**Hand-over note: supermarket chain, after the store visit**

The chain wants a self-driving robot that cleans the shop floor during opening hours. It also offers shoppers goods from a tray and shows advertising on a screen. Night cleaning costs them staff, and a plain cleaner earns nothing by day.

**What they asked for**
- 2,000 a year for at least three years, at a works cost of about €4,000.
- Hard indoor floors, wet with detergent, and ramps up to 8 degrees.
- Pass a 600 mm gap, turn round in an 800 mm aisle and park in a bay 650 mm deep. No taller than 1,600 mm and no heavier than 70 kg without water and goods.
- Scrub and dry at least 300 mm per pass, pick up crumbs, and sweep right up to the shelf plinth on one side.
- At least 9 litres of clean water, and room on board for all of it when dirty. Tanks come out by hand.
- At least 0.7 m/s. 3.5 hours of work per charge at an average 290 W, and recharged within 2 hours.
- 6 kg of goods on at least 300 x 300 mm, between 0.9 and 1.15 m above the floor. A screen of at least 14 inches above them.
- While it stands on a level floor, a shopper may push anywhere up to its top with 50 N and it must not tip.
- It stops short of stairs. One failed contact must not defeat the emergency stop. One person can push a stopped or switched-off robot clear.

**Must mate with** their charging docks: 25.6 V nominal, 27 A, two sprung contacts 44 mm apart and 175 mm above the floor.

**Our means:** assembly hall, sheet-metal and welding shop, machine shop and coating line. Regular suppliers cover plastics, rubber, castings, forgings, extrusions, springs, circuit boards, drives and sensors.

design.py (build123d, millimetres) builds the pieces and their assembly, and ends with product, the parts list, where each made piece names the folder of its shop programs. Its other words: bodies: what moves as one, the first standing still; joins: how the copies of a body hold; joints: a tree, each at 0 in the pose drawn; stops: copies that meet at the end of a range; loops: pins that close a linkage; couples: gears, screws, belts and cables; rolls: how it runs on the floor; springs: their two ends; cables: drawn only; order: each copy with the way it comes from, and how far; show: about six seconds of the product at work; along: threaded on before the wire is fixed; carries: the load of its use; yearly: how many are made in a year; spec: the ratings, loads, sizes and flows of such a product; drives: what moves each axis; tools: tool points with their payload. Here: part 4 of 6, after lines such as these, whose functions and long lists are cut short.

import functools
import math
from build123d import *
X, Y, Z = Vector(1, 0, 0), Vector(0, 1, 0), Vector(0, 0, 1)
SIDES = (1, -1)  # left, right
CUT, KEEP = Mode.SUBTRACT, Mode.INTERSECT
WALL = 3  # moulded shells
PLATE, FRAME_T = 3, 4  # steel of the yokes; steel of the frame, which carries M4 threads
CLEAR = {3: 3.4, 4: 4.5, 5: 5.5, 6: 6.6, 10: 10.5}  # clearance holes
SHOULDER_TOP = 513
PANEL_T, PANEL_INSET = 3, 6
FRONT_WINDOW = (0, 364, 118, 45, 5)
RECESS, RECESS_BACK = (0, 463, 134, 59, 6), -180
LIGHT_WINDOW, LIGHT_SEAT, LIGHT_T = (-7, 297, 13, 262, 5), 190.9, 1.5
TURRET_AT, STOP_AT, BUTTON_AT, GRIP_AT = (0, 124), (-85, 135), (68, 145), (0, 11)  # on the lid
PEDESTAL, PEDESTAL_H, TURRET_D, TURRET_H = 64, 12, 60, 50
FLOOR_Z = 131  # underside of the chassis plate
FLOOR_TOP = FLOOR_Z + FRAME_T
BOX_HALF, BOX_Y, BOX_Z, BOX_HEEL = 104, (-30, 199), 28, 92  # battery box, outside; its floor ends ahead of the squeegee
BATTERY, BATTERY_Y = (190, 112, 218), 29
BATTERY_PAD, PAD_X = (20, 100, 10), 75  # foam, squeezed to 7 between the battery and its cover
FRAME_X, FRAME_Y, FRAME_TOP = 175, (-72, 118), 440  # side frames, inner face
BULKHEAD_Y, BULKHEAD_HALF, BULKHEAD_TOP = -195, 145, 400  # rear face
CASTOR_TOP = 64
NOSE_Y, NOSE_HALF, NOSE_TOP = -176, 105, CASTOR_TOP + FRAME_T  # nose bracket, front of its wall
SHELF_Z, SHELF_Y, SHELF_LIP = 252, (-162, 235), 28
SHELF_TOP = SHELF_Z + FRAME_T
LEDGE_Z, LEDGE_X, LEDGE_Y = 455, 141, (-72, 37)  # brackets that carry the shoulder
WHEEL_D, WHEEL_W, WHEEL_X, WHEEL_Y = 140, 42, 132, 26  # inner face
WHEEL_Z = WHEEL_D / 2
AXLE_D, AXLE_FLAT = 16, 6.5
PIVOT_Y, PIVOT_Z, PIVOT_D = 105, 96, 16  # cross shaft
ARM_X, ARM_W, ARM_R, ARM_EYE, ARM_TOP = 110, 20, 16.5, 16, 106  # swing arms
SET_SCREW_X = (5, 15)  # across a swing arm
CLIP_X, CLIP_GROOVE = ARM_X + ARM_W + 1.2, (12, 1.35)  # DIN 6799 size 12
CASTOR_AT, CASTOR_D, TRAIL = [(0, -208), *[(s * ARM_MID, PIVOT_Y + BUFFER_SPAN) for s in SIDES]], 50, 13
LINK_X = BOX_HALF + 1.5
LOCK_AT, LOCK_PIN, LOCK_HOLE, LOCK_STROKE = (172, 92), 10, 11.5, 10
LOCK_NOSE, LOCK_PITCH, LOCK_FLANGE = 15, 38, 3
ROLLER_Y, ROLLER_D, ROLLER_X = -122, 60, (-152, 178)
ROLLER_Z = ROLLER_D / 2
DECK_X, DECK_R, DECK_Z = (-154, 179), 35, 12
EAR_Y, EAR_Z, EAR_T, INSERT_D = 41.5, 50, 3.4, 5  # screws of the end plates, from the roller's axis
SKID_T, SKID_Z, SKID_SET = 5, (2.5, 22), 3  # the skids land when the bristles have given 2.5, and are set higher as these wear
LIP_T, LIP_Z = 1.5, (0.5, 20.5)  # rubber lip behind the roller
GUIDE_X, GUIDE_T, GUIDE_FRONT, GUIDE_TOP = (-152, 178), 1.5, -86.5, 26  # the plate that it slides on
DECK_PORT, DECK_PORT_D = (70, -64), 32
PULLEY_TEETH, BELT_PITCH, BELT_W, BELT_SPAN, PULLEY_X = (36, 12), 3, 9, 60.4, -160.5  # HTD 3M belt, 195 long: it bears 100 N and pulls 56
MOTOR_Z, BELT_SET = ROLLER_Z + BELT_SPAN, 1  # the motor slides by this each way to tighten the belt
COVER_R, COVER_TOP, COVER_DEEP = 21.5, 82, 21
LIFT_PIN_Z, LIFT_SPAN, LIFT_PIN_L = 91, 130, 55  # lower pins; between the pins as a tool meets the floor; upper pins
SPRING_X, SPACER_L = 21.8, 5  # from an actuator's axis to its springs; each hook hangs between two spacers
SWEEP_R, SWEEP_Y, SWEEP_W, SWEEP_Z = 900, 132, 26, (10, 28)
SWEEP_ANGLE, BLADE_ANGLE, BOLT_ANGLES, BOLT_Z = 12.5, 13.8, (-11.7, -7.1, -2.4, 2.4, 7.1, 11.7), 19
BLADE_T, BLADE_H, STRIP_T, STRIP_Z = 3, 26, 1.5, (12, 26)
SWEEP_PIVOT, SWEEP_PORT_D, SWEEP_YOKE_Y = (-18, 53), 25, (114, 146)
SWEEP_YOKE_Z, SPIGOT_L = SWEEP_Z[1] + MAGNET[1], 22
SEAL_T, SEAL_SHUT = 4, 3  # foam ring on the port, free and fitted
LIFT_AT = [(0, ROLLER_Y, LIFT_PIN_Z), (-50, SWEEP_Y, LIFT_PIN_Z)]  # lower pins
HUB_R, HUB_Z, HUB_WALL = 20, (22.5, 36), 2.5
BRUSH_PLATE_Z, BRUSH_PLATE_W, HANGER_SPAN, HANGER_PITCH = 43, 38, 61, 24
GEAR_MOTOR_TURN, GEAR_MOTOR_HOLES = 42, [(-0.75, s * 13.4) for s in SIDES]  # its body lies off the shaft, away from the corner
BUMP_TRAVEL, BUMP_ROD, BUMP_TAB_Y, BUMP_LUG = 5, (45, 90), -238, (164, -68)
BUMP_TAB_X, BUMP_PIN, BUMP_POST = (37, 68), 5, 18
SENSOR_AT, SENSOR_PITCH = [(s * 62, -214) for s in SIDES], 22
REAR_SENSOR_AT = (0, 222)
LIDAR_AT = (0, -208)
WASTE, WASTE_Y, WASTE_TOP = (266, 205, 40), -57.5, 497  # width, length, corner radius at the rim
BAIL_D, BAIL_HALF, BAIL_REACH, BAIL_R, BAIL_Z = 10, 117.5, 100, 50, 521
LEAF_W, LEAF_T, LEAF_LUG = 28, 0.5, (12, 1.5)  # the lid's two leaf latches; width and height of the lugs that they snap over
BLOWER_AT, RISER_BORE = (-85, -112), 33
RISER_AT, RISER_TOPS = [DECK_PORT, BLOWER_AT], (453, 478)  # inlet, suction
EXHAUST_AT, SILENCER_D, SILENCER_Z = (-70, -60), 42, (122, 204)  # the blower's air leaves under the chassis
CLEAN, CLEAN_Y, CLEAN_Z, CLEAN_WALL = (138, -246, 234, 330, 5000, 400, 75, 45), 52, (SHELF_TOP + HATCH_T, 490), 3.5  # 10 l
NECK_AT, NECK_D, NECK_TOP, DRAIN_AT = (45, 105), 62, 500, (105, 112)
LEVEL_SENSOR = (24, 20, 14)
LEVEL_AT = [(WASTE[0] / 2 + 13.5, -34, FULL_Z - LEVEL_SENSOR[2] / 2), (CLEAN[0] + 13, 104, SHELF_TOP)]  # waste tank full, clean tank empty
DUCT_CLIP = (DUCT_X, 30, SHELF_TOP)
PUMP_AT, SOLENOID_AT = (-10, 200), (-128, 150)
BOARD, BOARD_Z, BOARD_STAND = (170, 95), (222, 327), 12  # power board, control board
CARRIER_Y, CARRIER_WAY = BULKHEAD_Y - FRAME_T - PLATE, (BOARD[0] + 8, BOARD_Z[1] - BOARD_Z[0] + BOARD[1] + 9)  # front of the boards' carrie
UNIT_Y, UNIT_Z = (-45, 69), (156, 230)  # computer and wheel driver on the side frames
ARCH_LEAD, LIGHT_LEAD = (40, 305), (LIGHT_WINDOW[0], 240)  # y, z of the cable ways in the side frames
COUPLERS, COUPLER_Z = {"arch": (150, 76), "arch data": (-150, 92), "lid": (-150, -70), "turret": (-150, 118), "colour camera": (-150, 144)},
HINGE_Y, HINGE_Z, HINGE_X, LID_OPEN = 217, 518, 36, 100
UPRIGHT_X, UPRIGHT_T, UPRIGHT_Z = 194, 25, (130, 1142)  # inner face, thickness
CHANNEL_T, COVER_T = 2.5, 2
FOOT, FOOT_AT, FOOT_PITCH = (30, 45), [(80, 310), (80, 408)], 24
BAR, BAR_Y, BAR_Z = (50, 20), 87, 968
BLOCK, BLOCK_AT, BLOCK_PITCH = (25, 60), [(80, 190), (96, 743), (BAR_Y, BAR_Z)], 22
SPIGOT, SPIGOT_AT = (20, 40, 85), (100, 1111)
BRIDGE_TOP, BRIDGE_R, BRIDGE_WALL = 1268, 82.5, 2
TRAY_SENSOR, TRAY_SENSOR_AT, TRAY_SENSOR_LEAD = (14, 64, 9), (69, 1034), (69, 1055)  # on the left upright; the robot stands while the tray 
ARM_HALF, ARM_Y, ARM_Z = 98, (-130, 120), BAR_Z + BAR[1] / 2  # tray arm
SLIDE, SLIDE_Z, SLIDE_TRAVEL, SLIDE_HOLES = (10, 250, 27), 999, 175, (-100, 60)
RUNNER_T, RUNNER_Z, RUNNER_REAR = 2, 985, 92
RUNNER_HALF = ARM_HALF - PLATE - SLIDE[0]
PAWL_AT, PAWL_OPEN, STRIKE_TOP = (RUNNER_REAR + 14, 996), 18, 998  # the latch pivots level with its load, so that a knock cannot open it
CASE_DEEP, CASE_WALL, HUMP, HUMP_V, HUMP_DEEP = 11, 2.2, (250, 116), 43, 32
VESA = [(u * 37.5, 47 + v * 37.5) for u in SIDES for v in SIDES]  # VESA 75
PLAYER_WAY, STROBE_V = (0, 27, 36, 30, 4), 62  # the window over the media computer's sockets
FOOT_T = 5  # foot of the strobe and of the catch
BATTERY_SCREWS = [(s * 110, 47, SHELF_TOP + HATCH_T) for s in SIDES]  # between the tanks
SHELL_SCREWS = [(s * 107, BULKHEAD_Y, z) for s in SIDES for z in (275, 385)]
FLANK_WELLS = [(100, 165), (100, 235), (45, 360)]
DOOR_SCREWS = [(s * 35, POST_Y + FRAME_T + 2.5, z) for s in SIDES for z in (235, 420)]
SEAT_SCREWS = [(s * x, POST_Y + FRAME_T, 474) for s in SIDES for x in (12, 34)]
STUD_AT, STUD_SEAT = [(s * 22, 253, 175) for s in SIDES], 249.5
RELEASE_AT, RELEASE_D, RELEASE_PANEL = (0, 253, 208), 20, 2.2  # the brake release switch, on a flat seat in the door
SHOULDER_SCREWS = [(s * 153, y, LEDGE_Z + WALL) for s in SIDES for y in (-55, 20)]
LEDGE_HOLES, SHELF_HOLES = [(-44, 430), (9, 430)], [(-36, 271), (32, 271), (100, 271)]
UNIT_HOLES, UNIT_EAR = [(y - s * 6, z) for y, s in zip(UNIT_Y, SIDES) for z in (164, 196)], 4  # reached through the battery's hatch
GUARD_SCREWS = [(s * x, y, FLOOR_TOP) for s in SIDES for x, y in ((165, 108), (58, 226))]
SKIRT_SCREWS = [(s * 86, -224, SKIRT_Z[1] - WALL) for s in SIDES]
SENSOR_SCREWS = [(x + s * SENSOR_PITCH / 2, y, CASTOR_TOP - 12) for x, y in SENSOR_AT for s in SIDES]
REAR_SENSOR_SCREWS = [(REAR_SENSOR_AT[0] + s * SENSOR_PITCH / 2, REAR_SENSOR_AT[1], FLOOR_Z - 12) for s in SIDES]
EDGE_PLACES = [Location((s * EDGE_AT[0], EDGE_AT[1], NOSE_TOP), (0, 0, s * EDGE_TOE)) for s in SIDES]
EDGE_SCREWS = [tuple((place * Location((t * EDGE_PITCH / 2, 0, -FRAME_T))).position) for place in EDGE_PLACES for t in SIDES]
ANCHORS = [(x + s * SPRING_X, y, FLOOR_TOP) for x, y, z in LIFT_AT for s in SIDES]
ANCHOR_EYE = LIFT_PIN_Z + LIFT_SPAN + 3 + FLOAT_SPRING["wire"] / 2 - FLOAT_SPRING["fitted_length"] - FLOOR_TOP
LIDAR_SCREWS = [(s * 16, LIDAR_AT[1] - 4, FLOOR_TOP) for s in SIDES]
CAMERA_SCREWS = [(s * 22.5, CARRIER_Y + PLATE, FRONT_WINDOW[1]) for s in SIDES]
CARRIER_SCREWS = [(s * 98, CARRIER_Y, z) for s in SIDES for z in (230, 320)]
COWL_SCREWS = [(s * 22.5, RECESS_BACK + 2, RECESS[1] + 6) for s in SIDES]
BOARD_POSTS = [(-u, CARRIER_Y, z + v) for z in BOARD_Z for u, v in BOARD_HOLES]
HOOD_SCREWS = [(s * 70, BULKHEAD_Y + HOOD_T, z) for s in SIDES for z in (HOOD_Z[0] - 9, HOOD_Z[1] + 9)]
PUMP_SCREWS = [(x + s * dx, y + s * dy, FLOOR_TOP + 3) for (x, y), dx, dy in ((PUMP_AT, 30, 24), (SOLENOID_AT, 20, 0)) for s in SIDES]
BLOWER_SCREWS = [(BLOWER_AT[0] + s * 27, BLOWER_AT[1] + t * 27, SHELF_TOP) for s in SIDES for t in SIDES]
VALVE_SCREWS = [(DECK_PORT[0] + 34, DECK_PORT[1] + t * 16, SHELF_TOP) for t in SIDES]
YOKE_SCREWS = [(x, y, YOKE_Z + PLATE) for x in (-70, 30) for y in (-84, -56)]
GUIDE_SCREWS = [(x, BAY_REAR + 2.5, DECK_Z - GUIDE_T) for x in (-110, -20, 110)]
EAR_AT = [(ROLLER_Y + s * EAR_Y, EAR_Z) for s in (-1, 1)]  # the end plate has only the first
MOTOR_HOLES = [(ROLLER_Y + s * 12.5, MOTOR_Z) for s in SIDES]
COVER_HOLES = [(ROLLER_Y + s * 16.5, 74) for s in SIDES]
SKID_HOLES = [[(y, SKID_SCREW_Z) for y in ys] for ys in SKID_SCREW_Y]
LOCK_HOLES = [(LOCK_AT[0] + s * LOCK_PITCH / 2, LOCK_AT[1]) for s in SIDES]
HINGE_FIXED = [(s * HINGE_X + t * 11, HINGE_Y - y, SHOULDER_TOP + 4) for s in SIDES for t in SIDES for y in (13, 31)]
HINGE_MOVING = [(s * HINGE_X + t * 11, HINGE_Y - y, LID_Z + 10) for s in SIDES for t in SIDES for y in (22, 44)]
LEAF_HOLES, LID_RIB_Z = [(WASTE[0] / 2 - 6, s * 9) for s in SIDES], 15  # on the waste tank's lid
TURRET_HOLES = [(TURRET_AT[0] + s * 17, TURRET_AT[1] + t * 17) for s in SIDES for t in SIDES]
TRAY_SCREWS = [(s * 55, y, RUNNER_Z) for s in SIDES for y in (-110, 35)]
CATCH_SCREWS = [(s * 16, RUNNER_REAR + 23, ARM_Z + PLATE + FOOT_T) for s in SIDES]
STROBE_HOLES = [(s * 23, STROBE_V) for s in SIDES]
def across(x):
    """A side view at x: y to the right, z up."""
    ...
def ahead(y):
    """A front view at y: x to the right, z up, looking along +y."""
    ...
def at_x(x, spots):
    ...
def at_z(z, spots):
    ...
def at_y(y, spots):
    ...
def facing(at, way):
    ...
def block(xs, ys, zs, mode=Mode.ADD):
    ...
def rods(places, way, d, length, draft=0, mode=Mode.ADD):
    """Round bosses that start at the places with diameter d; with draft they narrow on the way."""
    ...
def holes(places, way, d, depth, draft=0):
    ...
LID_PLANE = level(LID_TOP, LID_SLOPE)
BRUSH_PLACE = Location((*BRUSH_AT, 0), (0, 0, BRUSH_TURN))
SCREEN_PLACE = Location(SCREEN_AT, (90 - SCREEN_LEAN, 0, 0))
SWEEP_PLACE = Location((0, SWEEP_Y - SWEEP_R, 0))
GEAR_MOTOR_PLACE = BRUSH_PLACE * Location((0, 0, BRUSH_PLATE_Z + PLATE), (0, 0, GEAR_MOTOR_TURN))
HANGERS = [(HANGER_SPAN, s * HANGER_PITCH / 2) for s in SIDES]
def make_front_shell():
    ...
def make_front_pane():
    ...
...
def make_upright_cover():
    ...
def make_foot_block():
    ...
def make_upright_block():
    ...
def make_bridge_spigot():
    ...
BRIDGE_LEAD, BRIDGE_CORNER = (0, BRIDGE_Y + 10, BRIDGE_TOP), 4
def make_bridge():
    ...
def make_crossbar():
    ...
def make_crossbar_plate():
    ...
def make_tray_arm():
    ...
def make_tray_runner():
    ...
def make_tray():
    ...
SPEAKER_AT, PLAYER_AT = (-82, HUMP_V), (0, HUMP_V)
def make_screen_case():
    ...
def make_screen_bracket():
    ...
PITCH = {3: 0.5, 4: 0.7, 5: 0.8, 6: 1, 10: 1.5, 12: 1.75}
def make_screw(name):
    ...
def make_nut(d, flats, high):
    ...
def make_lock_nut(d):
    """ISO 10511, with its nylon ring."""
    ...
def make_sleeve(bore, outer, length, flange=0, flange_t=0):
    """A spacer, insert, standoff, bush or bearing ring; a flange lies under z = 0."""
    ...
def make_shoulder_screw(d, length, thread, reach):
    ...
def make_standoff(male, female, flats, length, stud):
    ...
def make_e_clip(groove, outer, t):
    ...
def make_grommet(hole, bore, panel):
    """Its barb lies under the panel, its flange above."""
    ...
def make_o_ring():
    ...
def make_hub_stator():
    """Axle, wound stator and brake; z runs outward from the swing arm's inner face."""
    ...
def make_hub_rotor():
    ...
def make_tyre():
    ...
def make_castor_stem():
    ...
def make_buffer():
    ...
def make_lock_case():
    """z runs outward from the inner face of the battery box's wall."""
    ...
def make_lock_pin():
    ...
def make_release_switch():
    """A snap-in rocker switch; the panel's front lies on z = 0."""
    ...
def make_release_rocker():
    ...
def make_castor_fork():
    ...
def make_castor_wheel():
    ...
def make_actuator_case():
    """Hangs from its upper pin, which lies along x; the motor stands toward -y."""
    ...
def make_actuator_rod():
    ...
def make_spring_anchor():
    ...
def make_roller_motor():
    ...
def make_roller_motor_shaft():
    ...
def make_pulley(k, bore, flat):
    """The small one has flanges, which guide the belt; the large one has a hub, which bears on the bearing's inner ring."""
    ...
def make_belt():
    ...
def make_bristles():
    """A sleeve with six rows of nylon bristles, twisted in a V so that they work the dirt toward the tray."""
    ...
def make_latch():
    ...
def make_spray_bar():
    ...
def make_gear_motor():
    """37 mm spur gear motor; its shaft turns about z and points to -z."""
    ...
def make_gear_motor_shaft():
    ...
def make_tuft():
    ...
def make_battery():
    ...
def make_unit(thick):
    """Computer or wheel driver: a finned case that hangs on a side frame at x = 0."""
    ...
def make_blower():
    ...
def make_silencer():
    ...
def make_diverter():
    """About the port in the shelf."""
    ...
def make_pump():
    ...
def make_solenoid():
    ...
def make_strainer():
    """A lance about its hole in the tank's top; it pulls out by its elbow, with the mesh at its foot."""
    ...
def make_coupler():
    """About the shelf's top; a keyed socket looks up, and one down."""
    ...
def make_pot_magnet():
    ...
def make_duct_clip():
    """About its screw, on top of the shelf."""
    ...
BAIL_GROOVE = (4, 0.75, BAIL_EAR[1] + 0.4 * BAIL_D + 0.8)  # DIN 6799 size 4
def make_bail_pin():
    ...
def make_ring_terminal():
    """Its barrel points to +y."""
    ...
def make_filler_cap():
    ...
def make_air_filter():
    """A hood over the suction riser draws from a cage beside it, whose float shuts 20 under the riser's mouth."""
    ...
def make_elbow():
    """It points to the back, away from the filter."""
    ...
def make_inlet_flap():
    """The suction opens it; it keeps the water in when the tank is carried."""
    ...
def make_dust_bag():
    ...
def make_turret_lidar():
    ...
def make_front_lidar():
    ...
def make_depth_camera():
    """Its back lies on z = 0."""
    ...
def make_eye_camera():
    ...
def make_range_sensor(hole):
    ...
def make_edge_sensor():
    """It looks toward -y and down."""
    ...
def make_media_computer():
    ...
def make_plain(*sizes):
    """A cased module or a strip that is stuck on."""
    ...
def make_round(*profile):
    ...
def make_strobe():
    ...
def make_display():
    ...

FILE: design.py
def make_fixed_leaf():
    """The pin lies along x; the leaf lies toward -y, under the lid."""
    low = SHOULDER_TOP - HINGE_Z
    with BuildPart() as leaf:
        block((-20, 20), (-38, 11), (low, low + 4))
        rods([(-20, 0, 0)], X, 9.6, 40)
        block((-8.2, 8.2), (-5.4, 5.4), (-6, 6), CUT)
        rods([(-9, 0, 0)], X, 5, 18)
        holes([(x - HINGE_X, y - HINGE_Y, low) for x, y, z in HINGE_FIXED[:4]], Z, CLEAR[4], 4)
    return leaf.part


def make_moving_leaf():
    low = HINGE_MOVING[0][2] - HINGE_Z
    with BuildPart() as leaf:
        block((-18, 18), (-51, -15), (low, low + 4))
        block((-6, 6), (-21, -15), (-0.5, low))
        block((-6, 6), (-21, 0), (-0.5, 4.5))
        rods([(-8, 0, 0)], X, 9.6, 16)
        dip = math.degrees(math.asin((HINGE_Z - SHOULDER_TOP - 4) / 9))
        with Locations(Location((0, 0, 0), (LID_OPEN - dip, 0, 0))):  # this finger stops on the fixed leaf
            Box(12, 9, 3, align=(Align.CENTER, Align.MIN, Align.MIN))
        holes([(-8, 0, 0)], X, 5.04, 16)
        holes([(x - HINGE_X, y - HINGE_Y, low) for x, y, z in HINGE_MOVING[:4]], Z, CLEAR[4], 4)
    return leaf.part


def make_fixed_rail():
    """About its back, which lies on x = 0; symmetric in z."""
    deep, length, high = SLIDE
    front = ARM_Y[0]
    with BuildPart() as rail:
        block((0, deep - 1), (front, front + length), (-high / 2, high / 2))
        block((3, deep), (front, front + length - 3), (2.95 - high / 2, high / 2 - 2.95), CUT)
        block((2.9, 4.6), (front + length - SLIDE_TRAVEL - 16, front + length - SLIDE_TRAVEL - 11), (-4, 4))  # stop
        block((2.9, 7), (front, front + length), (high / 2 - 4, high / 2 - 2))
        block((2.9, 7), (front, front + length), (2 - high / 2, 4 - high / 2))
        holes([(0, y, 0) for y in SLIDE_HOLES], X, 4, 3)
    return rail.part


def make_moving_rail():
    deep, length, high = SLIDE
    front, rear = ARM_Y[0], ARM_Y[0] + length - 3
    with BuildPart() as rail:
        block((3.1, deep), (front, rear), (3.05 - high / 2, high / 2 - 3.05))
        for s in SIDES:
            block((3, 7.05), (front, rear), (s * (high / 2 - 4.05), s * high), CUT)
        block((3, 5), (front, rear - 8), (-6, 6), CUT)
        holes([(5, y, 0) for y in SLIDE_HOLES], X, 4, 5)
    return rail.part


def make_latch_body():
    """About the pawl's pin, which lies along x."""
    low, turn = ARM_Z + PLATE - PAWL_AT[1], math.radians(PAWL_OPEN)
    with BuildPart() as body:
        block((-21, 21), (-14, 14), (low, low + FOOT_T))
        for s in SIDES:
            block((s * 6.2, s * 10), (-10, 14), (low, 7))
        block((-10, 10), (-10, -7), (low, 3))  # the pawl lies on this
        block((-10, 10), (10, 14), (low, 3 / math.cos(turn) - 14 * math.tan(turn)))  # and opens as far as this
        rods([(-10, 0, 0)], X, 4, 20)
        holes([(x, y - PAWL_AT[0], low) for x, y, z in CATCH_SCREWS], Z, CLEAR[3], FOOT_T)
    return body.part


def make_latch_pawl():
    """The strike lifts its nose as the tray shuts; a finger on its tail frees it."""
    hook = RUNNER_REAR - RUNNER_T - 0.4 - PAWL_AT[0]
    with BuildPart() as pawl:
        with BuildSketch(across(-6)):
            Polygon((hook, 3), (hook, -2), (hook - 2, -2), (hook - 12, 4), (hook - 12, 7), (30, 7), (30, 3), align=None)
            Circle(4.5)
            Circle(2.03, mode=CUT)
        extrude(amount=12)
    return pawl.part


# ================================================================ places
def sideways(x, y, z, s=1):
    """Own z across the robot, own y up."""
    return Location(Plane((x, y, z), x_dir=Y * s, z_dir=X * s))


def outward(x, spots, way=1):
    """Places on both sides that look outward, or inward."""
    return [facing((s * x, y, z), X * s * way) for s in SIDES for y, z in spots]


def looking(places, way):
    return [facing(p, way) for p in places]


def in_brush(spots, z, way):
    return [BRUSH_PLACE * facing(p, way) for p in at_z(z, spots)]


def in_lid(spot, z=0):
    return Location(LID_PLANE) * Location((*spot, z))


def in_screen(spot, w, way=Z):
    return SCREEN_PLACE * Location((*spot, w), (0, 0 if way.Z > 0 else 180, 0))


LID_UNDER = -PANEL_T - WALL
PLATE_OUT = DECK_X[0] - PLATE
TANK_LID_PLACE = Location((0, WASTE_Y, WASTE_TOP + GASKET_T))
LATCH_PLACES = [TANK_LID_PLACE * Location((0, 0, 0), (0, 0, turn)) for turn in (0, 180)]
BOLT_REACH = (STRIP_R[0], STRIP_R[1] + STRIP_T)
# name: standard, places. Each machine screw has a nylon locking patch or a lock nut; the patch is left off
SCREWS = {
    "Battery screw": ("ISO7380 M4x8", looking(BATTERY_SCREWS, Z)),

    "Shell screw": ("TAPPING 4.2x13", looking(SHELL_SCREWS, Y)),
    "Flank screw": ("ISO7380 M4x8", outward(FRAME_X + FRAME_T + 2.5, FLANK_WELLS)),
    "Door screw": ("ISO7380 M4x8", looking(DOOR_SCREWS, Y)),
    "Post screw": ("ISO7380 M4x8", looking(SEAT_SCREWS, Y)),
    "Shoulder screw": ("ISO4762 M4x8", looking(SHOULDER_SCREWS, Z)),
    "Bracket screw": ("ISO7380 M4x8", outward(FRAME_X + FRAME_T, LEDGE_HOLES)),
    "Shelf screw": ("ISO7380 M4x8", outward(FRAME_X + FRAME_T, SHELF_HOLES)),
    "Unit screw": ("ISO7380 M4x8", outward(FRAME_X - UNIT_EAR, UNIT_HOLES, -1)),
    "Guard screw": ("TAPPING 4.2x13", looking(GUARD_SCREWS, Z)),
    "Skirt screw": ("ISO4762 M4x20", looking(SKIRT_SCREWS, -Z)),
    "Sensor screw": ("ISO4762 M3x25", looking(SENSOR_SCREWS, -Z)),
    "Edge sensor screw": ("ISO7380 M3x10", looking(EDGE_SCREWS, -Z)),
    "Rear sensor screw": ("ISO4762 M3x14", looking(REAR_SENSOR_SCREWS, -Z)),
    "Lidar screw": ("ISO4762 M3x10", looking(LIDAR_SCREWS, Z)),
    "Camera screw": ("ISO7380 M3x8", looking(CAMERA_SCREWS, Y)),
    "Cowl screw": ("ISO7380 M3x6", looking(COWL_SCREWS, Y)),
    "Board screw": ("ISO7380 M3x6", looking(at_y(CARRIER_Y + BOARD_STAND + 1.6, BOARD_POSTS), Y)),
    "Carrier screw": ("ISO7380 M4x8", looking(CARRIER_SCREWS, -Y)),
    "Hood screw": ("ISO7380 M4x6", looking(HOOD_SCREWS, Y)),
    "Pump screw": ("ISO4762 M4x8", looking(PUMP_SCREWS, Z)),
    "Blower screw": ("ISO7380 M4x10", looking([*BLOWER_SCREWS, *VALVE_SCREWS, DUCT_CLIP], Z)),
    "Axle screw": ("ISO4026 M6x10", [facing((s * (ARM_X + x), WHEEL_Y, WHEEL_Z - AXLE_FLAT - 10), -Z) for s in SIDES for x in SET_SCREW_X]),
    "Lock screw": ("ISO7380 M4x6", outward(BOX_HALF - PLATE - LOCK_FLANGE, LOCK_HOLES, -1)),
    "Yoke screw": ("TAPPING 4.2x13", looking(YOKE_SCREWS, Z)),
    "Guide screw": ("TAPPING 3.5x13", looking(GUIDE_SCREWS, -Z)),
    "Plate screw": ("ISO7380 M4x8", looking(at_x(PLATE_OUT, EAR_AT), -X)),
    "Pin screw": ("ISO7380 M4x12", looking([(DECK_X[1] + PLATE, ROLLER_Y, ROLLER_Z)], X)),
    "Motor screw": ("ISO4762 M3x8", looking(at_x(PLATE_OUT, MOTOR_HOLES), -X)),
    "Belt cover screw": ("ISO7380 M3x25", looking(at_x(PLATE_OUT - COVER_DEEP, COVER_HOLES), -X)),
    "Skid screw": ("ISO7380 M4x8", looking(at_x(DECK_X[1] + PLATE + SKID_T, SKID_HOLES[0]), X) + looking(at_x(PLATE_OUT - SKID_T, SKID_HOLES[1]), -X)),
    "Squeegee screw": ("TAPPING 4.2x13", [SWEEP_PLACE * facing(p + Z * WALL, Z) for p in MAGNET_AT]),
    "Blade bolt": ("ISO7380 M4x40", [SWEEP_PLACE * facing(on_sweep(BOLT_REACH[1], a, BOLT_Z), on_sweep(1, a, 0)) for a in BOLT_ANGLES]),
    "Gear motor screw": ("ISO4762 M3x6", [GEAR_MOTOR_PLACE * place for place in looking(at_z(-PLATE, GEAR_MOTOR_HOLES), -Z)]),
    "Hanger screw": ("ISO4762 M4x25", in_brush(HANGERS, BRUSH_PLATE_Z, -Z)),
    "Hub screw": ("ISO7380 M3x8", in_brush([(0, 0)], HUB_Z[0], -Z)),
    "Latch screw": ("TAPPING 3.5x13", [TANK_LID_PLACE * place for place in looking(at_z(LID_RIB_Z + LEAF_T, LEAF_BOSSES), Z)]),
    "Hinge screw": ("ISO7380 M4x20", looking(HINGE_FIXED, Z)),
    "Lid screw": ("TAPPING 4.2x16", looking(HINGE_MOVING, -Z)),
    "Turret screw": ("ISO4762 M3x25", [in_lid(spot, LID_UNDER) * Location((0, 0, 0), (180, 0, 0)) for spot in TURRET_HOLES]),
    "Foot bolt": ("ISO4762 M6x16", outward(FRAME_X, FOOT_HOLES, -1)),
    "Cover screw": ("ISO7380 M5x12", outward(UPRIGHT_X, BLOCK_AT[:2], -1)),
    "Bridge screw": ("ISO7380 M5x16", outward(UPRIGHT_X, [SPIGOT_AT], -1)),
    "Crossbar screw": ("ISO4762 M5x20", outward(UPRIGHT_X - PLATE, BAR_HOLES, -1)),
    "Rail screw": ("ISO7380 M4x6", outward(ARM_HALF, [(y, SLIDE_Z) for y in SLIDE_HOLES])),
    "Runner screw": ("ISO7380 M4x6", outward(RUNNER_HALF - RUNNER_T, [(y, SLIDE_Z) for y in SLIDE_HOLES], -1)),
    "Tray screw": ("TAPPING 4.2x13", looking(TRAY_SCREWS, -Z)),
    "Catch screw": ("ISO4762 M3x8", looking(CATCH_SCREWS, Z)),
    "Screen screw": ("ISO4762 M4x10", [in_screen(spot, -HUMP_DEEP - PLATE, -Z) for spot in VESA]),
    "Strobe screw": ("ISO7380 M3x8", [in_screen(spot, -HUMP_DEEP - PLATE - FOOT_T, -Z) for spot in STROBE_HOLES]),
}

# name: hole, bore and panel; the piece that each sits in, and its place
GROMMETS = {
    "Frame grommet": ((16, 12, FRAME_T), [*zip(["Side frame-1"] * 2 + ["Side frame-2"] * 2, outward(FRAME_X, FRAME_WAYS)), *[("Bulkhead-1", place) for place in looking(at_y(BULKHEAD_Y, BULKHEAD_WAYS), -Y)]]),
    "Floor grommet": ((20, 15, FRAME_T), [("Chassis plate-1", place) for place in looking(at_z(FLOOR_Z, FLOOR_WAYS[2:4]), Z)]),
    "Wheel grommet": ((20, 8, FRAME_T), [("Chassis plate-1", place) for place in looking(at_z(FLOOR_Z, FLOOR_WAYS[:2]), Z)]),  # split; it grips the moving cable
    "Sensor grommet": ((10, 7, FRAME_T), [("Chassis plate-1", place) for place in looking(at_z(FLOOR_Z, FLOOR_WAYS[5:]), Z)]),
    "Nose grommet": ((10, 7, FRAME_T), [("Nose bracket-1", place) for place in looking(NOSE_WAYS, Z)]),
    "Cover grommet": ((16, 12, COVER_T), [*zip(["Upright cover-1", "Upright cover-2"], outward(UPRIGHT_X + COVER_T, [ARCH_LEAD], -1))]),
    "Bridge grommet": ((16, 12, BRIDGE_WALL + PLATE), [("Bridge-1", facing(Vector(BRIDGE_LEAD) - Z * BRIDGE_WALL, Z))]),
}


def grommets(name):
    return [place * make_grommet(*GROMMETS[name][0]) for host, place in GROMMETS[name][1]]


def screws(name):
    return [place * make_screw(SCREWS[name][0]) for place in SCREWS[name][1]]


def copies(places, piece):
    return [place * piece for place in places]


ARM_PLACES = [sideways(x, WHEEL_Y, WHEEL_Z) for x in (ARM_X, -ARM_X - ARM_W)]
WHEEL_PLACES = [sideways(s * WHEEL_X, WHEEL_Y, WHEEL_Z, s) for s in SIDES]
LIFT_TOPS = [(x, y, z + LIFT_SPAN) for x, y, z in LIFT_AT]
RAIL_PLACES = [Location((ARM_HALF - PLATE, 0, SLIDE_Z), (0, 180, 0)), Location((PLATE - ARM_HALF, 0, SLIDE_Z))]
HINGE_PLACES = [Location((s * HINGE_X, HINGE_Y, HINGE_Z)) for s in SIDES]
LIGHT_PLACES = [Location(Plane((s * LIGHT_SEAT, *LIGHT_WINDOW[:2]), x_dir=Z, z_dir=X * s)) for s in SIDES]
BOARD_PLACES = [Location(Plane((0, CARRIER_Y + BOARD_STAND, z), x_dir=-X, z_dir=Y)) for z in BOARD_Z]
RELEASE_PLACE = Location(Plane(RELEASE_AT, x_dir=-X, z_dir=Y))
PIVOT = [(PIVOT_Y, PIVOT_Z)]
UPPER_PINS = [[facing((x + s * t * LIFT_PIN_L / 2, y, z), X * s * t) for (x, y, z), s in zip(LIFT_TOPS, SIDES)] for t in SIDES]  # heads, nuts
PIN_SPACERS = [facing((x + s * t * (SPRING_X + u * (SPACER_L - 0.35)), y, z), -X * s * t * u) for (x, y, z), s in zip(LIFT_TOPS, SIDES) for t in SIDES for u in (t, -t)]  # from the head to the nut
SPRING_FEET = [Vector(p) + Z * ANCHOR_EYE for p in ANCHORS]
BAIL_PIN_PLACES = [Location(Plane(p, x_dir=-Z, z_dir=Y * s)) for p, s in zip(BAIL_PINS, SIDES)]
STUD_STACK = [STUD_SEAT - deep for deep in (0, 1.6, 4.6, 5.4)]  # washer, thin nut, terminal, nut


def on_roller(x, s=1):
    return sideways(x, ROLLER_Y, ROLLER_Z, s)


def in_arch(x, spots):
    return [sideways(s * x, y, z, s) for s in SIDES for y, z in spots]


if __name__ == "__main__":
    assembly = Compound(children=[
        Location() * make_chassis_plate(),  # Chassis plate-1
        Location() * make_battery_box(),  # Battery box-1
        *copies([Location((x, 0, 0)) for x in (FRAME_X, -FRAME_X - FRAME_T)], make_side_frame()),  # Side frame
        Location() * make_bulkhead(),  # Bulkhead-1
        Location() * make_rear_post(),  # Rear post-1
        Location() * make_hinge_bracket(),  # Hinge bracket-1
        Location() * make_nose_bracket(),  # Nose bracket-1
        *copies([Location((x, y, FLOOR_TOP), (0, 0, 90 - 90 * s)) for x, y, s in LIFT_POSTS], make_lift_post()),  # Lift post
        Location() * make_shelf(),  # Tank shelf-1
        *copies([Location(p) for p in at_z(SHELF_TOP, COUPLERS.values())], make_coupler()),  # Coupler
        *copies([Location((0, sum(LEDGE_Y) / 2, 0), (0, 0, turn)) for turn in (0, 180)], make_shoulder_bracket()),  # Shoulder bracket
        Location() * make_front_shell(),  # Front shell-1
        Location() * make_front_pane(),  # Front pane-1
        Location() * make_lidar_window(),  # Lidar window-1
        Location() * make_left_flank(),  # Left flank-1
        Location() * make_right_flank(),  # Right flank-1
        *copies(LIGHT_PLACES, make_light_lens()),  # Light lens
        *copies([place * Location((0, 0, -2.5)) for place in LIGHT_PLACES], make_plain(250, 5, 2.5)),  # LED strip
        Location() * make_rear_door(),  # Rear door-1
        *copies(looking(STUD_AT, Y), make_charge_stud()),  # Charge stud
        *copies(looking(at_y(STUD_STACK[0], STUD_AT), -Y), make_sleeve(6.4, 18, 1.6)),  # Stud washer
        *copies(looking(at_y(STUD_STACK[1], STUD_AT), -Y), make_nut(6, 10, 3)),  # Stud thin nut
        *copies([Location(Plane(p, x_dir=X, z_dir=-Y)) for p in at_y(STUD_STACK[2], STUD_AT)], make_ring_terminal()),  # Ring terminal
        *copies(looking(at_y(STUD_STACK[3], STUD_AT), -Y), make_nut(6, 10, 5.2)),  # Stud nut
        RELEASE_PLACE * make_release_switch(),  # Release switch-1
        RELEASE_PLACE * make_release_rocker(),  # Release rocker-1
        Location() * make_shoulder(),  # Shoulder-1
        Location() * make_left_side_pane(),  # Left side pane-1
        Location() * make_right_side_pane(),  # Right side pane-1
        *copies(outward(SIDE_SENSOR_AT[0] - 6, [SIDE_SENSOR_AT[1:]]), make_round((0, 0), (12, 0), (12, 14), (0, 14))),  # Side sensor
        Location() * make_camera_cowl(),  # Camera cowl-1
        *copies([Location(ahead(y).shift_origin((0, y, z))) for y, z in ((CARRIER_Y, FRONT_WINDOW[1]), (RECESS_BACK, COWL_SCREWS[0][2]))], make_depth_camera()),  # Depth camera
        Location() * make_lid(),  # Lid-1
        in_lid((0, 0), -PANEL_T) * make_lid_panel(),  # Lid panel-1
        in_lid(GRIP_AT) * make_lid_grip(),  # Lid grip-1
        in_lid(TURRET_AT) * make_pedestal(),  # Turret pedestal-1
        in_lid(TURRET_AT, PEDESTAL_H) * make_turret_lidar(),  # Turret lidar-1
        in_lid(STOP_AT) * make_round((0, 3), (34, 3), (36, 6), (40, 6), (42, 0), (22, 0), (22, -16), (18, -16), (18, -32), (0, -32)),  # Stop button body-1
        in_lid(STOP_AT) * make_round((0, 3), (16, 3), (16, 7), (30, 7), (30, 12), (24, 15), (0, 16)),  # Stop button head-1
        in_lid(STOP_AT, LID_UNDER - 4) * make_nut(22, 27, 4),  # Stop button nut-1
        in_lid(BUTTON_AT) * make_round((0, 2), (11, 2), (11, 1.5), (15, 1), (15, 0), (12, 0), (12, -20), (0, -20)),  # Power button-1
        in_lid(BUTTON_AT, LID_UNDER - 3) * make_nut(12, 15, 3),  # Power button nut-1
        Location() * make_eye_camera(),  # Colour camera-1
        *copies(HINGE_PLACES, make_fixed_leaf()),  # Hinge fixed leaf
        *copies(HINGE_PLACES, make_moving_leaf()),  # Hinge moving leaf
        Location() * make_bumper(),  # Bumper-1
        Location() * make_left_bumper_pane(),  # Left bumper pane-1
        Location() * make_right_bumper_pane(),  # Right bumper pane-1
        *copies(looking(at_y(BUMP_TAB_Y, BUMP_RODS), Y), make_bumper_spring()),  # Bumper spring
        *copies(looking(BUMP_RODS, -Y), make_shoulder_screw(BUMP_PIN, NOSE_Y - BUMP_RODS[0][1], 4, 5)),  # Bumper rod
        *copies(looking(at_z(FLOOR_Z, BUMP_LUGS), -Z), make_standoff(4, 5, 8, BUMP_POST, 5)),  # Bumper post
        *copies(looking(at_z(FLOOR_Z - BUMP_POST - 5, BUMP_LUGS), -Z), make_shoulder_screw(6, 5, 5, 6)),  # Bumper guide screw
        Location() * make_skirt(),  # Front skirt-1
        Location() * make_rear_guard(),  # Rear guard-1
        Location((*LIDAR_AT, FLOOR_Z)) * make_front_lidar(),  # Front lidar-1
        *copies([Location(p) for p in at_z(CASTOR_TOP - 12, SENSOR_AT) + at_z(FLOOR_Z - 12, [REAR_SENSOR_AT])], make_range_sensor(CLEAR[3])),  # Drop sensor
        *copies(EDGE_PLACES, make_edge_sensor()),  # Edge sensor
        *copies([Location(p) for p in at_z(NOSE_TOP, SENSOR_AT)], make_range_sensor(3)),  # Bump sensor
        *copies([Location(p) for p in at_z(0, CASTOR_AT)], make_castor_stem()),  # Castor stem
        *copies([Location(p) for p in at_z(0, CASTOR_AT)], make_castor_fork()),  # Castor fork
        *copies([Location((x, y + TRAIL, CASTOR_D / 2)) for x, y in CASTOR_AT], make_castor_wheel()),  # Castor wheel
        Location((*CASTOR_AT[0], NOSE_TOP)) * make_nut(10, 17, 8),  # Castor nut-1
        sideways(0, PIVOT_Y, PIVOT_Z) * make_cross_shaft(),  # Cross shaft-1
        *copies([Location(Plane((s * (CLIP_X + 0.02), PIVOT_Y, PIVOT_Z), x_dir=-Y, z_dir=X * s)) for s in SIDES], make_e_clip(CLIP_GROOVE[0], 23, 1.3)),  # Shaft clip
        *copies(ARM_PLACES, make_swing_arm()),  # Swing arm
        *copies([sideways(s * x, PIVOT_Y, PIVOT_Z, s * way) for s in SIDES for x, way in ((ARM_X, 1), (ARM_X + ARM_W, -1))], make_sleeve(PIVOT_D + 0.03, PIVOT_D + 2, 8, 24, 1)),  # Arm bush
        *copies([sideways(s * ARM_X, WHEEL_Y, WHEEL_Z, s) for s in SIDES], make_hub_stator()),  # Hub motor stator
        *copies(WHEEL_PLACES, make_hub_rotor()),  # Hub motor rotor
        *copies(WHEEL_PLACES, make_tyre()),  # Tyre
        *copies([place * facing(seat, Y) for place in ARM_PLACES for seat in BUFFER_SEATS], make_buffer()),  # Buffer
        *copies(in_arch(BOX_HALF - PLATE, [LOCK_AT]), make_lock_case()),  # Arm lock
        *copies(in_arch(BOX_HALF - PLATE, [LOCK_AT]), make_lock_pin()),  # Arm lock pin
        Location() * make_deck_housing(),  # Deck housing-1
        Location() * make_debris_tray(),  # Debris tray-1
        Location() * make_tray_guide(),  # Tray guide-1
        Location((sum(GUIDE_X) / 2, GUIDE_FRONT - LIP_T / 2, LIP_Z[0])) * make_plain(GUIDE_X[1] - GUIDE_X[0], LIP_T, LIP_Z[1] - LIP_Z[0]),  # Tray lip-1
        Location() * make_drive_plate(),  # Drive plate-1
        Location() * make_end_plate(),  # End plate-1
        Location() * make_left_skid(),  # Left skid-1
        Location() * make_right_skid(),  # Right skid-1
        Location() * make_belt_cover(),  # Belt cover-1
        Location() * make_deck_yoke(),  # Deck yoke-1
        *copies(in_arch(LINK_X, PIVOT), make_sleeve(PIVOT_D + 0.03, PIVOT_D + 2, PLATE, 24, 1)),  # Yoke bush
        Location(LIFT_AT[0]) * make_lift_lug(),  # Lift lug-1
        Location(LIFT_AT[1]) * make_squeegee_lug(),  # Squeegee lug-1
        Location() * make_spray_bar(),  # Spray bar-1
        sideways(DECK_X[1] + PLATE, *EAR_AT[0]) * make_latch(),  # Roller latch-1
        *copies([sideways(x + s * EAR_T, y, z, -s) for x, s, ears in zip(DECK_X, SIDES, (EAR_AT, EAR_AT[:1])) for y, z in ears], make_sleeve(4, INSERT_D, EAR_T, 7.5, 1)),  # Deck insert
        sideways(DECK_X[0], ROLLER_Y, MOTOR_Z) * make_roller_motor(),  # Roller motor-1
        sideways(DECK_X[0], ROLLER_Y, MOTOR_Z) * make_roller_motor_shaft(),  # Roller motor shaft-1
        sideways(PULLEY_X, ROLLER_Y, MOTOR_Z, -1) * make_pulley(1, 5, 2),  # Motor pulley-1
        on_roller(PULLEY_X, -1) * make_pulley(0, 8, 3.5),  # Roller pulley-1
        on_roller(PULLEY_X - 2, -1) * make_belt(),  # Belt-1
        on_roller(DECK_X[0], -1) * make_round((12.6, 5.5), (22, 5.5), (22, 0), (25, 0), (25, -1.5), (12.6, -1.5), (12.6, 0), (19, 0), (19, 4), (12.6, 4)),  # Drive bearing outer-1
        on_roller(DECK_X[0] + 1.5, -1) * make_round((8, 0), (12.5, 0), (12.5, 1.55), (18.9, 1.55), (18.9, 5.45), (12.5, 5.45), (12.5, 7), (8, 7)),  # Drive bearing inner-1
        on_roller(DECK_X[0] + 1.5) * make_roller_dog(),  # Roller dog-1
        on_roller(DECK_X[0] + 1.5 + DOG_GROOVE[2] - 0.02, -1) * make_e_clip(DOG_GROOVE[0], 12, 0.7),  # Pulley clip-1
        on_roller(ROLLER_X[0] + 1) * make_drive_plug(),  # Drive plug-1
        on_roller(ROLLER_X[0] + 3) * make_roller_core(),  # Roller core-1
        *copies([Location((ROLLER_X[0] + 3 + z, ROLLER_Y, ROLLER_Z - 14)) for x, y, z in CORE_PINS], make_round((0, 0), (2.4, 0), (3, 0.5), (3, 27.5), (2.4, 28), (0, 28))),  # Cross pin
        on_roller(ROLLER_X[0]) * make_bristles(),  # Roller bristles-1
        on_roller(ROLLER_X[1] - 1, -1) * make_idle_plug(),  # Idle plug-1
        on_roller(ROLLER_X[1] - 1, -1) * make_sleeve(12.6, 22, 7),  # Idle bearing outer-1
        on_roller(ROLLER_X[1] - 1, -1) * make_sleeve(8, 12.5, 7),  # Idle bearing inner-1
        on_roller(DECK_X[1], -1) * make_roller_pin(),  # Roller pin-1
        *copies([Location(p, (0, 0, turn)) for p, turn in zip(LIFT_TOPS, (0, 180))], make_actuator_case()),  # Lift actuator
        *copies([Location(p) for p in LIFT_AT], make_actuator_rod()),  # Lift actuator rod
        *copies(UPPER_PINS[0], make_shoulder_screw(6, LIFT_PIN_L, 5, 8)),  # Upper lift pin
        *copies(UPPER_PINS[1], make_lock_nut(5)),  # Lift pin nut
        *copies(PIN_SPACERS, make_sleeve(6.1, 7.5, SPACER_L - 1, 11, 1)),  # Lift pin spacer
        *copies([Location(p) for p in ANCHORS], make_spring_anchor()),  # Spring anchor
        *copies([Location(p, (0, 0, 90)) for p in SPRING_FEET], make_float_spring()),  # Float spring
        *copies([facing((x - 9, y, z), -X) for x, y, z in LIFT_AT], make_shoulder_screw(6, 4, 5, 6)),  # Lower lift pin
        SWEEP_PLACE * make_squeegee_body(),  # Squeegee body-1
        SWEEP_PLACE * make_front_blade(),  # Front blade-1
        SWEEP_PLACE * make_rear_blade(),  # Rear blade-1
        SWEEP_PLACE * make_front_strip(),  # Front clamp strip-1
        SWEEP_PLACE * make_rear_strip(),  # Rear clamp strip-1
        *copies([SWEEP_PLACE * facing(on_sweep(BOLT_REACH[0] - 0.01, a, BOLT_Z), -on_sweep(1, a, 0)) for a in BOLT_ANGLES], make_lock_nut(4)),  # Blade nut
        Location() * make_squeegee_yoke(),  # Squeegee yoke-1
        Location((0, SWEEP_Y, SWEEP_YOKE_Z + PLATE)) * make_hose_spigot(),  # Hose spigot-1
        *copies([SWEEP_PLACE * Location(p) for p in MAGNET_AT], make_pot_magnet()),  # Pot magnet
        Location((0, SWEEP_Y, SWEEP_YOKE_Z - SEAL_SHUT)) * make_sleeve(SWEEP_PORT_D - 5, SWEEP_PORT_D, SEAL_T),  # Port seal-1
        *copies(in_arch(LINK_X, [SWEEP_PIVOT]), make_sleeve(6.03, 8, 3, 12, 1)),  # Squeegee bush
        *copies(outward(BOX_HALF + 5, [SWEEP_PIVOT]), make_shoulder_screw(6, 5, 5, 6)),  # Squeegee pivot
        *copies(outward(BOX_HALF - PLATE, [SWEEP_PIVOT], -1), make_nut(5, 8, 2.5)),  # Pivot jam nut
        *copies([SWEEP_PLACE * Location(p - Z * 11.8) for p in FENDER_AT], make_corner_roller()),  # Corner roller
        *copies([SWEEP_PLACE * facing(p - Z * 12, -Z) for p in FENDER_AT], make_shoulder_screw(6, 12, 5, 10)),  # Corner roller pin
        *copies([SWEEP_PLACE * Location(p + Z * WALL) for p in FENDER_AT], make_lock_nut(5)),  # Corner roller nut
        BRUSH_PLACE * make_motor_plate(),  # Motor plate-1
        *copies(in_brush(HANGERS, BRUSH_PLATE_Z + PLATE, Z), make_sleeve(4.3, 8, CASTOR_TOP - BRUSH_PLATE_Z - PLATE)),  # Hanger spacer
        GEAR_MOTOR_PLACE * make_gear_motor(),  # Brush motor-1
        BRUSH_PLACE * Location((0, 0, BRUSH_PLATE_Z + PLATE)) * make_gear_motor_shaft(),  # Brush motor shaft-1
        BRUSH_PLACE * make_brush_hub(),  # Brush hub-1
        *copies([BRUSH_PLACE * place for place in TUFT_PLACES], make_tuft()),  # Tuft
        Location((0, BATTERY_Y, BOX_Z + PLATE)) * make_battery(),  # Battery-1
        Location() * make_battery_cover(),  # Battery cover-1
        *copies([Location((s * PAD_X, BATTERY_Y, SHELF_TOP - BATTERY_PAD[2])) for s in SIDES], make_plain(*BATTERY_PAD)),  # Battery pad
        *copies([Location(p) for p in LEVEL_AT], make_plain(*LEVEL_SENSOR)),  # Level sensor
        Location((-FRAME_X, 0, 0)) * make_unit(40),  # Navigation computer-1
        Location((FRAME_X, sum(UNIT_Y), 0), (0, 0, 180)) * make_unit(30),  # Wheel driver-1
        Location() * make_board_carrier(),  # Board carrier-1
        *copies(looking(BOARD_POSTS, Y), make_sleeve(3, 4.2, BOARD_STAND)),  # Board standoff
        BOARD_PLACES[0] * make_power_board(),  # Power board-1
        BOARD_PLACES[1] * make_control_board(),  # Control board-1
        Location() * make_splash_hood(),  # Splash hood-1
        Location((*PUMP_AT, FLOOR_TOP)) * make_pump(),  # Water pump-1
        Location((*SOLENOID_AT, FLOOR_TOP)) * make_solenoid(),  # Water valve-1

        Location((*BLOWER_AT, SHELF_Z)) * make_blower(),  # Blower-1
        Location((*EXHAUST_AT, 0)) * make_silencer(),  # Silencer-1
        Location((*DECK_PORT, SHELF_Z)) * make_diverter(),  # Diverter valve-1
        Location() * make_wet_duct(),  # Wet duct-1
        Location(DUCT_CLIP) * make_duct_clip(),  # Duct clip-1
        *copies([Location(p) for p in at_z(SHELF_TOP + 9.9, RISER_AT)], make_o_ring()),  # Port O-ring
        Location() * make_waste_tank(),  # Waste tank-1
        Location((*BLOWER_AT, RISER_TOPS[1])) * make_air_filter(),  # Air filter-1
        Location((*DECK_PORT, RISER_TOPS[0])) * make_elbow(),  # Inlet elbow-1
        Location((*DECK_PORT, RISER_TOPS[0])) * make_inlet_flap(),  # Inlet flap-1
        Location() * make_dust_bag(),  # Dust bag-1
        TANK_LID_PLACE * Location((0, 0, -GASKET_T)) * make_tank_gasket(),  # Tank gasket-1
        TANK_LID_PLACE * make_tank_lid(),  # Tank lid-1
        *copies(LATCH_PLACES, make_lid_latch()),  # Lid latch
        Location((0, WASTE_Y, BAIL_Z)) * make_tank_bail(),  # Tank bail-1
        *copies(BAIL_PIN_PLACES, make_bail_pin()),  # Bail pin
        *copies([place * Location((0, 0, BAIL_GROOVE[2] + 0.02)) for place in BAIL_PIN_PLACES], make_e_clip(BAIL_GROOVE[0], 9, 0.7)),  # Bail clip
        Location() * make_clean_tank(),  # Clean tank-1
        Location((*NECK_AT, NECK_TOP)) * make_filler_cap(),  # Filler cap-1
        Location((*DRAIN_AT, CLEAN_Z[1])) * make_strainer(),  # Strainer-1
        Location() * make_left_upright(),  # Left upright-1
        Location() * make_right_upright(),  # Right upright-1
        *copies([Location((x, 0, 0)) for x in (UPRIGHT_X, -UPRIGHT_X - COVER_T)], make_upright_cover()),  # Upright cover
        *copies(in_arch(FRAME_X + FRAME_T, FOOT_AT), make_foot_block()),  # Foot block
        *copies(in_arch(UPRIGHT_X + COVER_T, BLOCK_AT), make_upright_block()),  # Upright block
        *copies(in_arch(UPRIGHT_X + COVER_T, [SPIGOT_AT]), make_bridge_spigot()),  # Bridge spigot
        Location() * make_bridge(),  # Bridge-1
        Location((0, BAR_Y, BAR_Z)) * make_crossbar(),  # Crossbar-1
        *copies(in_arch(UPRIGHT_X - PLATE, [(BAR_Y, BAR_Z)]), make_crossbar_plate()),  # Crossbar plate
        Location() * make_tray_arm(),  # Tray arm-1
        *copies(RAIL_PLACES, make_fixed_rail()),  # Slide fixed rail
        *copies(RAIL_PLACES, make_moving_rail()),  # Slide moving rail
        Location() * make_tray_runner(),  # Tray runner-1
        Location((0, *PAWL_AT)) * make_latch_body(),  # Tray latch body-1
        Location((0, *PAWL_AT)) * make_latch_pawl(),  # Tray latch pawl-1
        sideways(UPRIGHT_X, *TRAY_SENSOR_AT, -1) * make_plain(*TRAY_SENSOR),  # Tray sensor-1
        Location() * make_tray(),  # Tray-1
        Location() * make_screen_bracket(),  # Screen bracket-1
        SCREEN_PLACE * make_screen_case(),  # Screen case-1
        SCREEN_PLACE * make_display(),  # Display-1
        *copies([in_screen(spot, 9.2 - HUMP_DEEP, -Z) for spot in VESA], make_sleeve(4, INSERT_D, 9.2, 7.5, 1)),  # Screen insert
        *copies([in_screen((s * 160, -7), CASE_WALL - CASE_DEEP) for s in SIDES], make_plain(25, 200, 3)),  # Display tape
        in_screen(PLAYER_AT, CASE_WALL - HUMP_DEEP) * make_media_computer(),  # Media computer-1
        in_screen(SPEAKER_AT, CASE_WALL - HUMP_DEEP) * make_round((0, 3), (44, 0), (50, 0), (50, 3), (26, 10), (26, 17), (0, 17)),  # Speaker-1
        in_screen((0, 109), CASE_WALL - CASE_DEEP) * make_plain(90, 11, 6.5),  # Top camera-1
        in_screen((0, STROBE_V), -HUMP_DEEP - PLATE, -Z) * make_strobe(),  # Strobe-1
        *grommets("Frame grommet"),  # Frame grommet
        *grommets("Floor grommet"),  # Floor grommet
        *grommets("Wheel grommet"),  # Wheel grommet
        *grommets("Sensor grommet"),  # Sensor grommet
        *grommets("Nose grommet"),  # Nose grommet
        *grommets("Cover grommet"),  # Cover grommet
        *grommets("Bridge grommet"),  # Bridge grommet
        *screws("Battery screw"),  # Battery screw
        *screws("Shell screw"),  # Shell screw
        *screws("Flank screw"),  # Flank screw
        *screws("Door screw"),  # Door screw
        *screws("Post screw"),  # Post screw
        *screws("Shoulder screw"),  # Shoulder screw
        *screws("Bracket screw"),  # Bracket screw
        *screws("Shelf screw"),  # Shelf screw
        *screws("Unit screw"),  # Unit screw
        *screws("Guard screw"),  # Guard screw
        *screws("Skirt screw"),  # Skirt screw
        *screws("Sensor screw"),  # Sensor screw
        *screws("Edge sensor screw"),  # Edge sensor screw
        *screws("Rear sensor screw"),  # Rear sensor screw
        *screws("Lidar screw"),  # Lidar screw
        *screws("Camera screw"),  # Camera screw
        *screws("Cowl screw"),  # Cowl screw
        *screws("Board screw"),  # Board screw
        *screws("Carrier screw"),  # Carrier screw
        *screws("Hood screw"),  # Hood screw
        *screws("Pump screw"),  # Pump screw
        *screws("Blower screw"),  # Blower screw
        *screws("Axle screw"),  # Axle screw
        *screws("Lock screw"),  # Lock screw
        *screws("Yoke screw"),  # Yoke screw
        *screws("Guide screw"),  # Guide screw
        *screws("Plate screw"),  # Plate screw
        *screws("Pin screw"),  # Pin screw
        *screws("Motor screw"),  # Motor screw
        *screws("Belt cover screw"),  # Belt cover screw
        *screws("Skid screw"),  # Skid screw
        *screws("Squeegee screw"),  # Squeegee screw
        *screws("Blade bolt"),  # Blade bolt
        *screws("Gear motor screw"),  # Gear motor screw
        *screws("Hanger screw"),  # Hanger screw
        *screws("Hub screw"),  # Hub screw
        *screws("Latch screw"),  # Latch screw
        *screws("Hinge screw"),  # Hinge screw
        *screws("Lid screw"),  # Lid screw
        *screws("Turret screw"),  # Turret screw
        *screws("Foot bolt"),  # Foot bolt
        *screws("Cover screw"),  # Cover screw
        *screws("Bridge screw"),  # Bridge screw
        *screws("Crossbar screw"),  # Crossbar screw
        *screws("Rail screw"),  # Rail screw
        *screws("Runner screw"),  # Runner screw
        *screws("Tray screw"),  # Tray screw
        *screws("Catch screw"),  # Catch screw
        *screws("Screen screw"),  # Screen screw
        *screws("Strobe screw"),  # Strobe screw
    ])


# ================================================================ product
def every(*names):
    """All copies of these screws."""
    return [f"{name}-{k + 1}" for name in names for k in range(len(SCREWS[name][1]))]


def some(name, *numbers):
    return [f"{name}-{k}" for k in numbers]


def one(*names):
    return [f"{name}-1" for name in names]


def two(*names):
    return [f"{name}-{k}" for name in names for k in (1, 2)]


def thread(male, d, start, way, length, pitch=None):
    return {"male": male, "d": d, "pitch": pitch or PITCH[d], "from": list(Vector(start)), "to": list(Vector(start) + way * length)}


def tapped(d, places, way, length):
    return [thread(False, d, p, way, length) for p in places]


def made(name, material, finish, **more):
    return {name: {"folder": name.lower().replace(" ", "_"), "material": material, "finish": finish, **more}}


def bought(name, what, material, finish, grams, threads=(), **more):
    return {name: {"bought": what, "material": material, "finish": finish, "grams": grams, **({"threads": threads} if threads else {}), **more}}


def shoulder_screw(name, d, length, m, reach):
    return bought(name, f"shoulder screw {d} x {length:g}, M{m} x {reach}", "stainless steel 303", "stainless steel", round(3 + d * d * length / 160), [thread(True, m, (0, 0, -length), -Z, reach)])


def put(names, way=None, travel=None, *more):
    """A step of the order; more: further moves on the way out."""
    names = [names] if isinstance(names, str) else list(names)
    if more:
        return {"put": names, "path": [list(way * travel), *map(list, more)]}
    return {"put": names, **({"from": list(way), "travel": travel} if way else {})}


def drive_in(name, travel=30):
    """The screws of that name, one step for each direction."""
    steps = {}
    for copy, place in zip(every(name), SCREWS[name][1]):
        steps.setdefault(tuple(round(v, 4) for v in Plane(place).z_dir), []).append(copy)
    return [put(names, Vector(way), travel) for way, names in steps.items()]


def each_side(name, travel, way=1, numbers=((1,), (2,))):
    return [put(some(name, *k), X * s * way, travel) for s, k in zip(SIDES, numbers)]


def hinges_open(name, swung, way):
    """The lid's hinges are swung open to reach these screws."""
    return {**drive_in(name, 22)[0], "aside": {copy: list(way * 60) for copy in swung}}


def lift_steps(k):
    return [put([f"Lift actuator-{k}", f"Lift actuator rod-{k}"], Z, 30), put(f"Lower lift pin-{k}", -X, 15)]


def hang_steps(k):
    """A tool hangs on its upper pin."""
    way, spacers = X * SIDES[k - 1], some("Lift pin spacer", *range(4 * k - 3, 4 * k + 1))
    return [group(f"upper pin {k}", put(f"Upper lift pin-{k}"), *[put(name, -way, 70) for name in spacers[:2]]), put(f"@upper pin {k}", way, 70),
            *[put(name, -way, 22) for name in spacers[2:]], put(f"Lift pin nut-{k}", -way, 12), put(some("Float spring", 2 * k - 1, 2 * k), -Y, 15)]


def castor_steps(k):
    return [group(f"castor {k}", put([f"Castor {part}-{k}" for part in ("stem", "fork", "wheel")])), put(f"@castor {k}", -Z, 30)]


def group(name, *steps):
    return {"group": name, "steps": list(steps)}


def hinge(name, on, at, axis, **more):
    return {"name": name, "type": "hinge", "on": on, "moves": name, "at": list(at), "axis": list(axis), **more}


def slide(name, on, at, axis, travel, back=0, **more):
    return {"name": name, "type": "slide", "on": on, "moves": name, "at": list(at), "axis": list(axis), "range": [-back, travel], **more}


SHELL, SILVER, BLACK, SMOKED = "#4d4741 plastic", "#c4c3c0 paint", "#1f1e1d plastic", "#37322d plastic"
STEEL, POWDER, SHEET_ALU, BAR_ALU = "mild steel S235", "black powder coated", "aluminium 5052-H32", "aluminium 6063-T6"
STAINLESS = {"material": "stainless steel 304", "finish": "stainless steel"}
WET_SCREWS = ("Yoke screw", "Guide screw", "Plate screw", "Pin screw", "Skid screw", "Squeegee screw", "Blade bolt", "Hub screw", "Latch screw")
HUB_MOTOR = "hub servo motor 5.5 inch, 24 V 150 W, 5 N m, 1024-line encoder, spring-applied 8 N m brake"
ARM_LOCK = "solenoid shot bolt 24 V 6 W, pin 10, stroke 10, spring-extended, pulls 5 N, bears 2000 N across"
ROCKER_SWITCH = "sealed round rocker switch IP65 for a 20 mm hole, on-off, 24 V 10 A"
CASTOR = "swivel castor 50 x 20 polyurethane, stem M10 x 20, 45 kg"
ACTUATOR = "electric linear actuator 24 V 12 W, 200 N, 10 mm/s, stroke 30, self-locking, with end switches and a position potentiometer"
ROLLER_MOTOR = "brushless motor 42 mm with Hall sensors and driver, 24 V 100 W, 3000 rpm, 0.32 N m"
BRUSH_MOTOR = "gear motor 37 mm, 24 V 10 W, 100 rpm, 0.35 N m, D shaft 6 in a sealed ball bearing, tapped M3"
INLET_ELBOW = "push-on elbow 32 with rubber non-return flap"
TORQUE_HINGE = "torque hinge 40 x 62, 2.5 N m, stops at 100 degrees"
BALL_SLIDE = "partial-extension ball slide 27 x 250, opens 175, 12 kg, tapped M4"
TRAY_LATCH = "sprung slam latch 42 x 28 with finger lever, 1000 N"
STOP_BUTTON = "emergency stop button 22 mm, 30 mm head, guard ring, twist release, 2 NC"
POWER_BUTTON = "panel push button 12 mm, 24 V 1 A"

# The grams of bought units are estimates for units of their kind
PIECES = {}
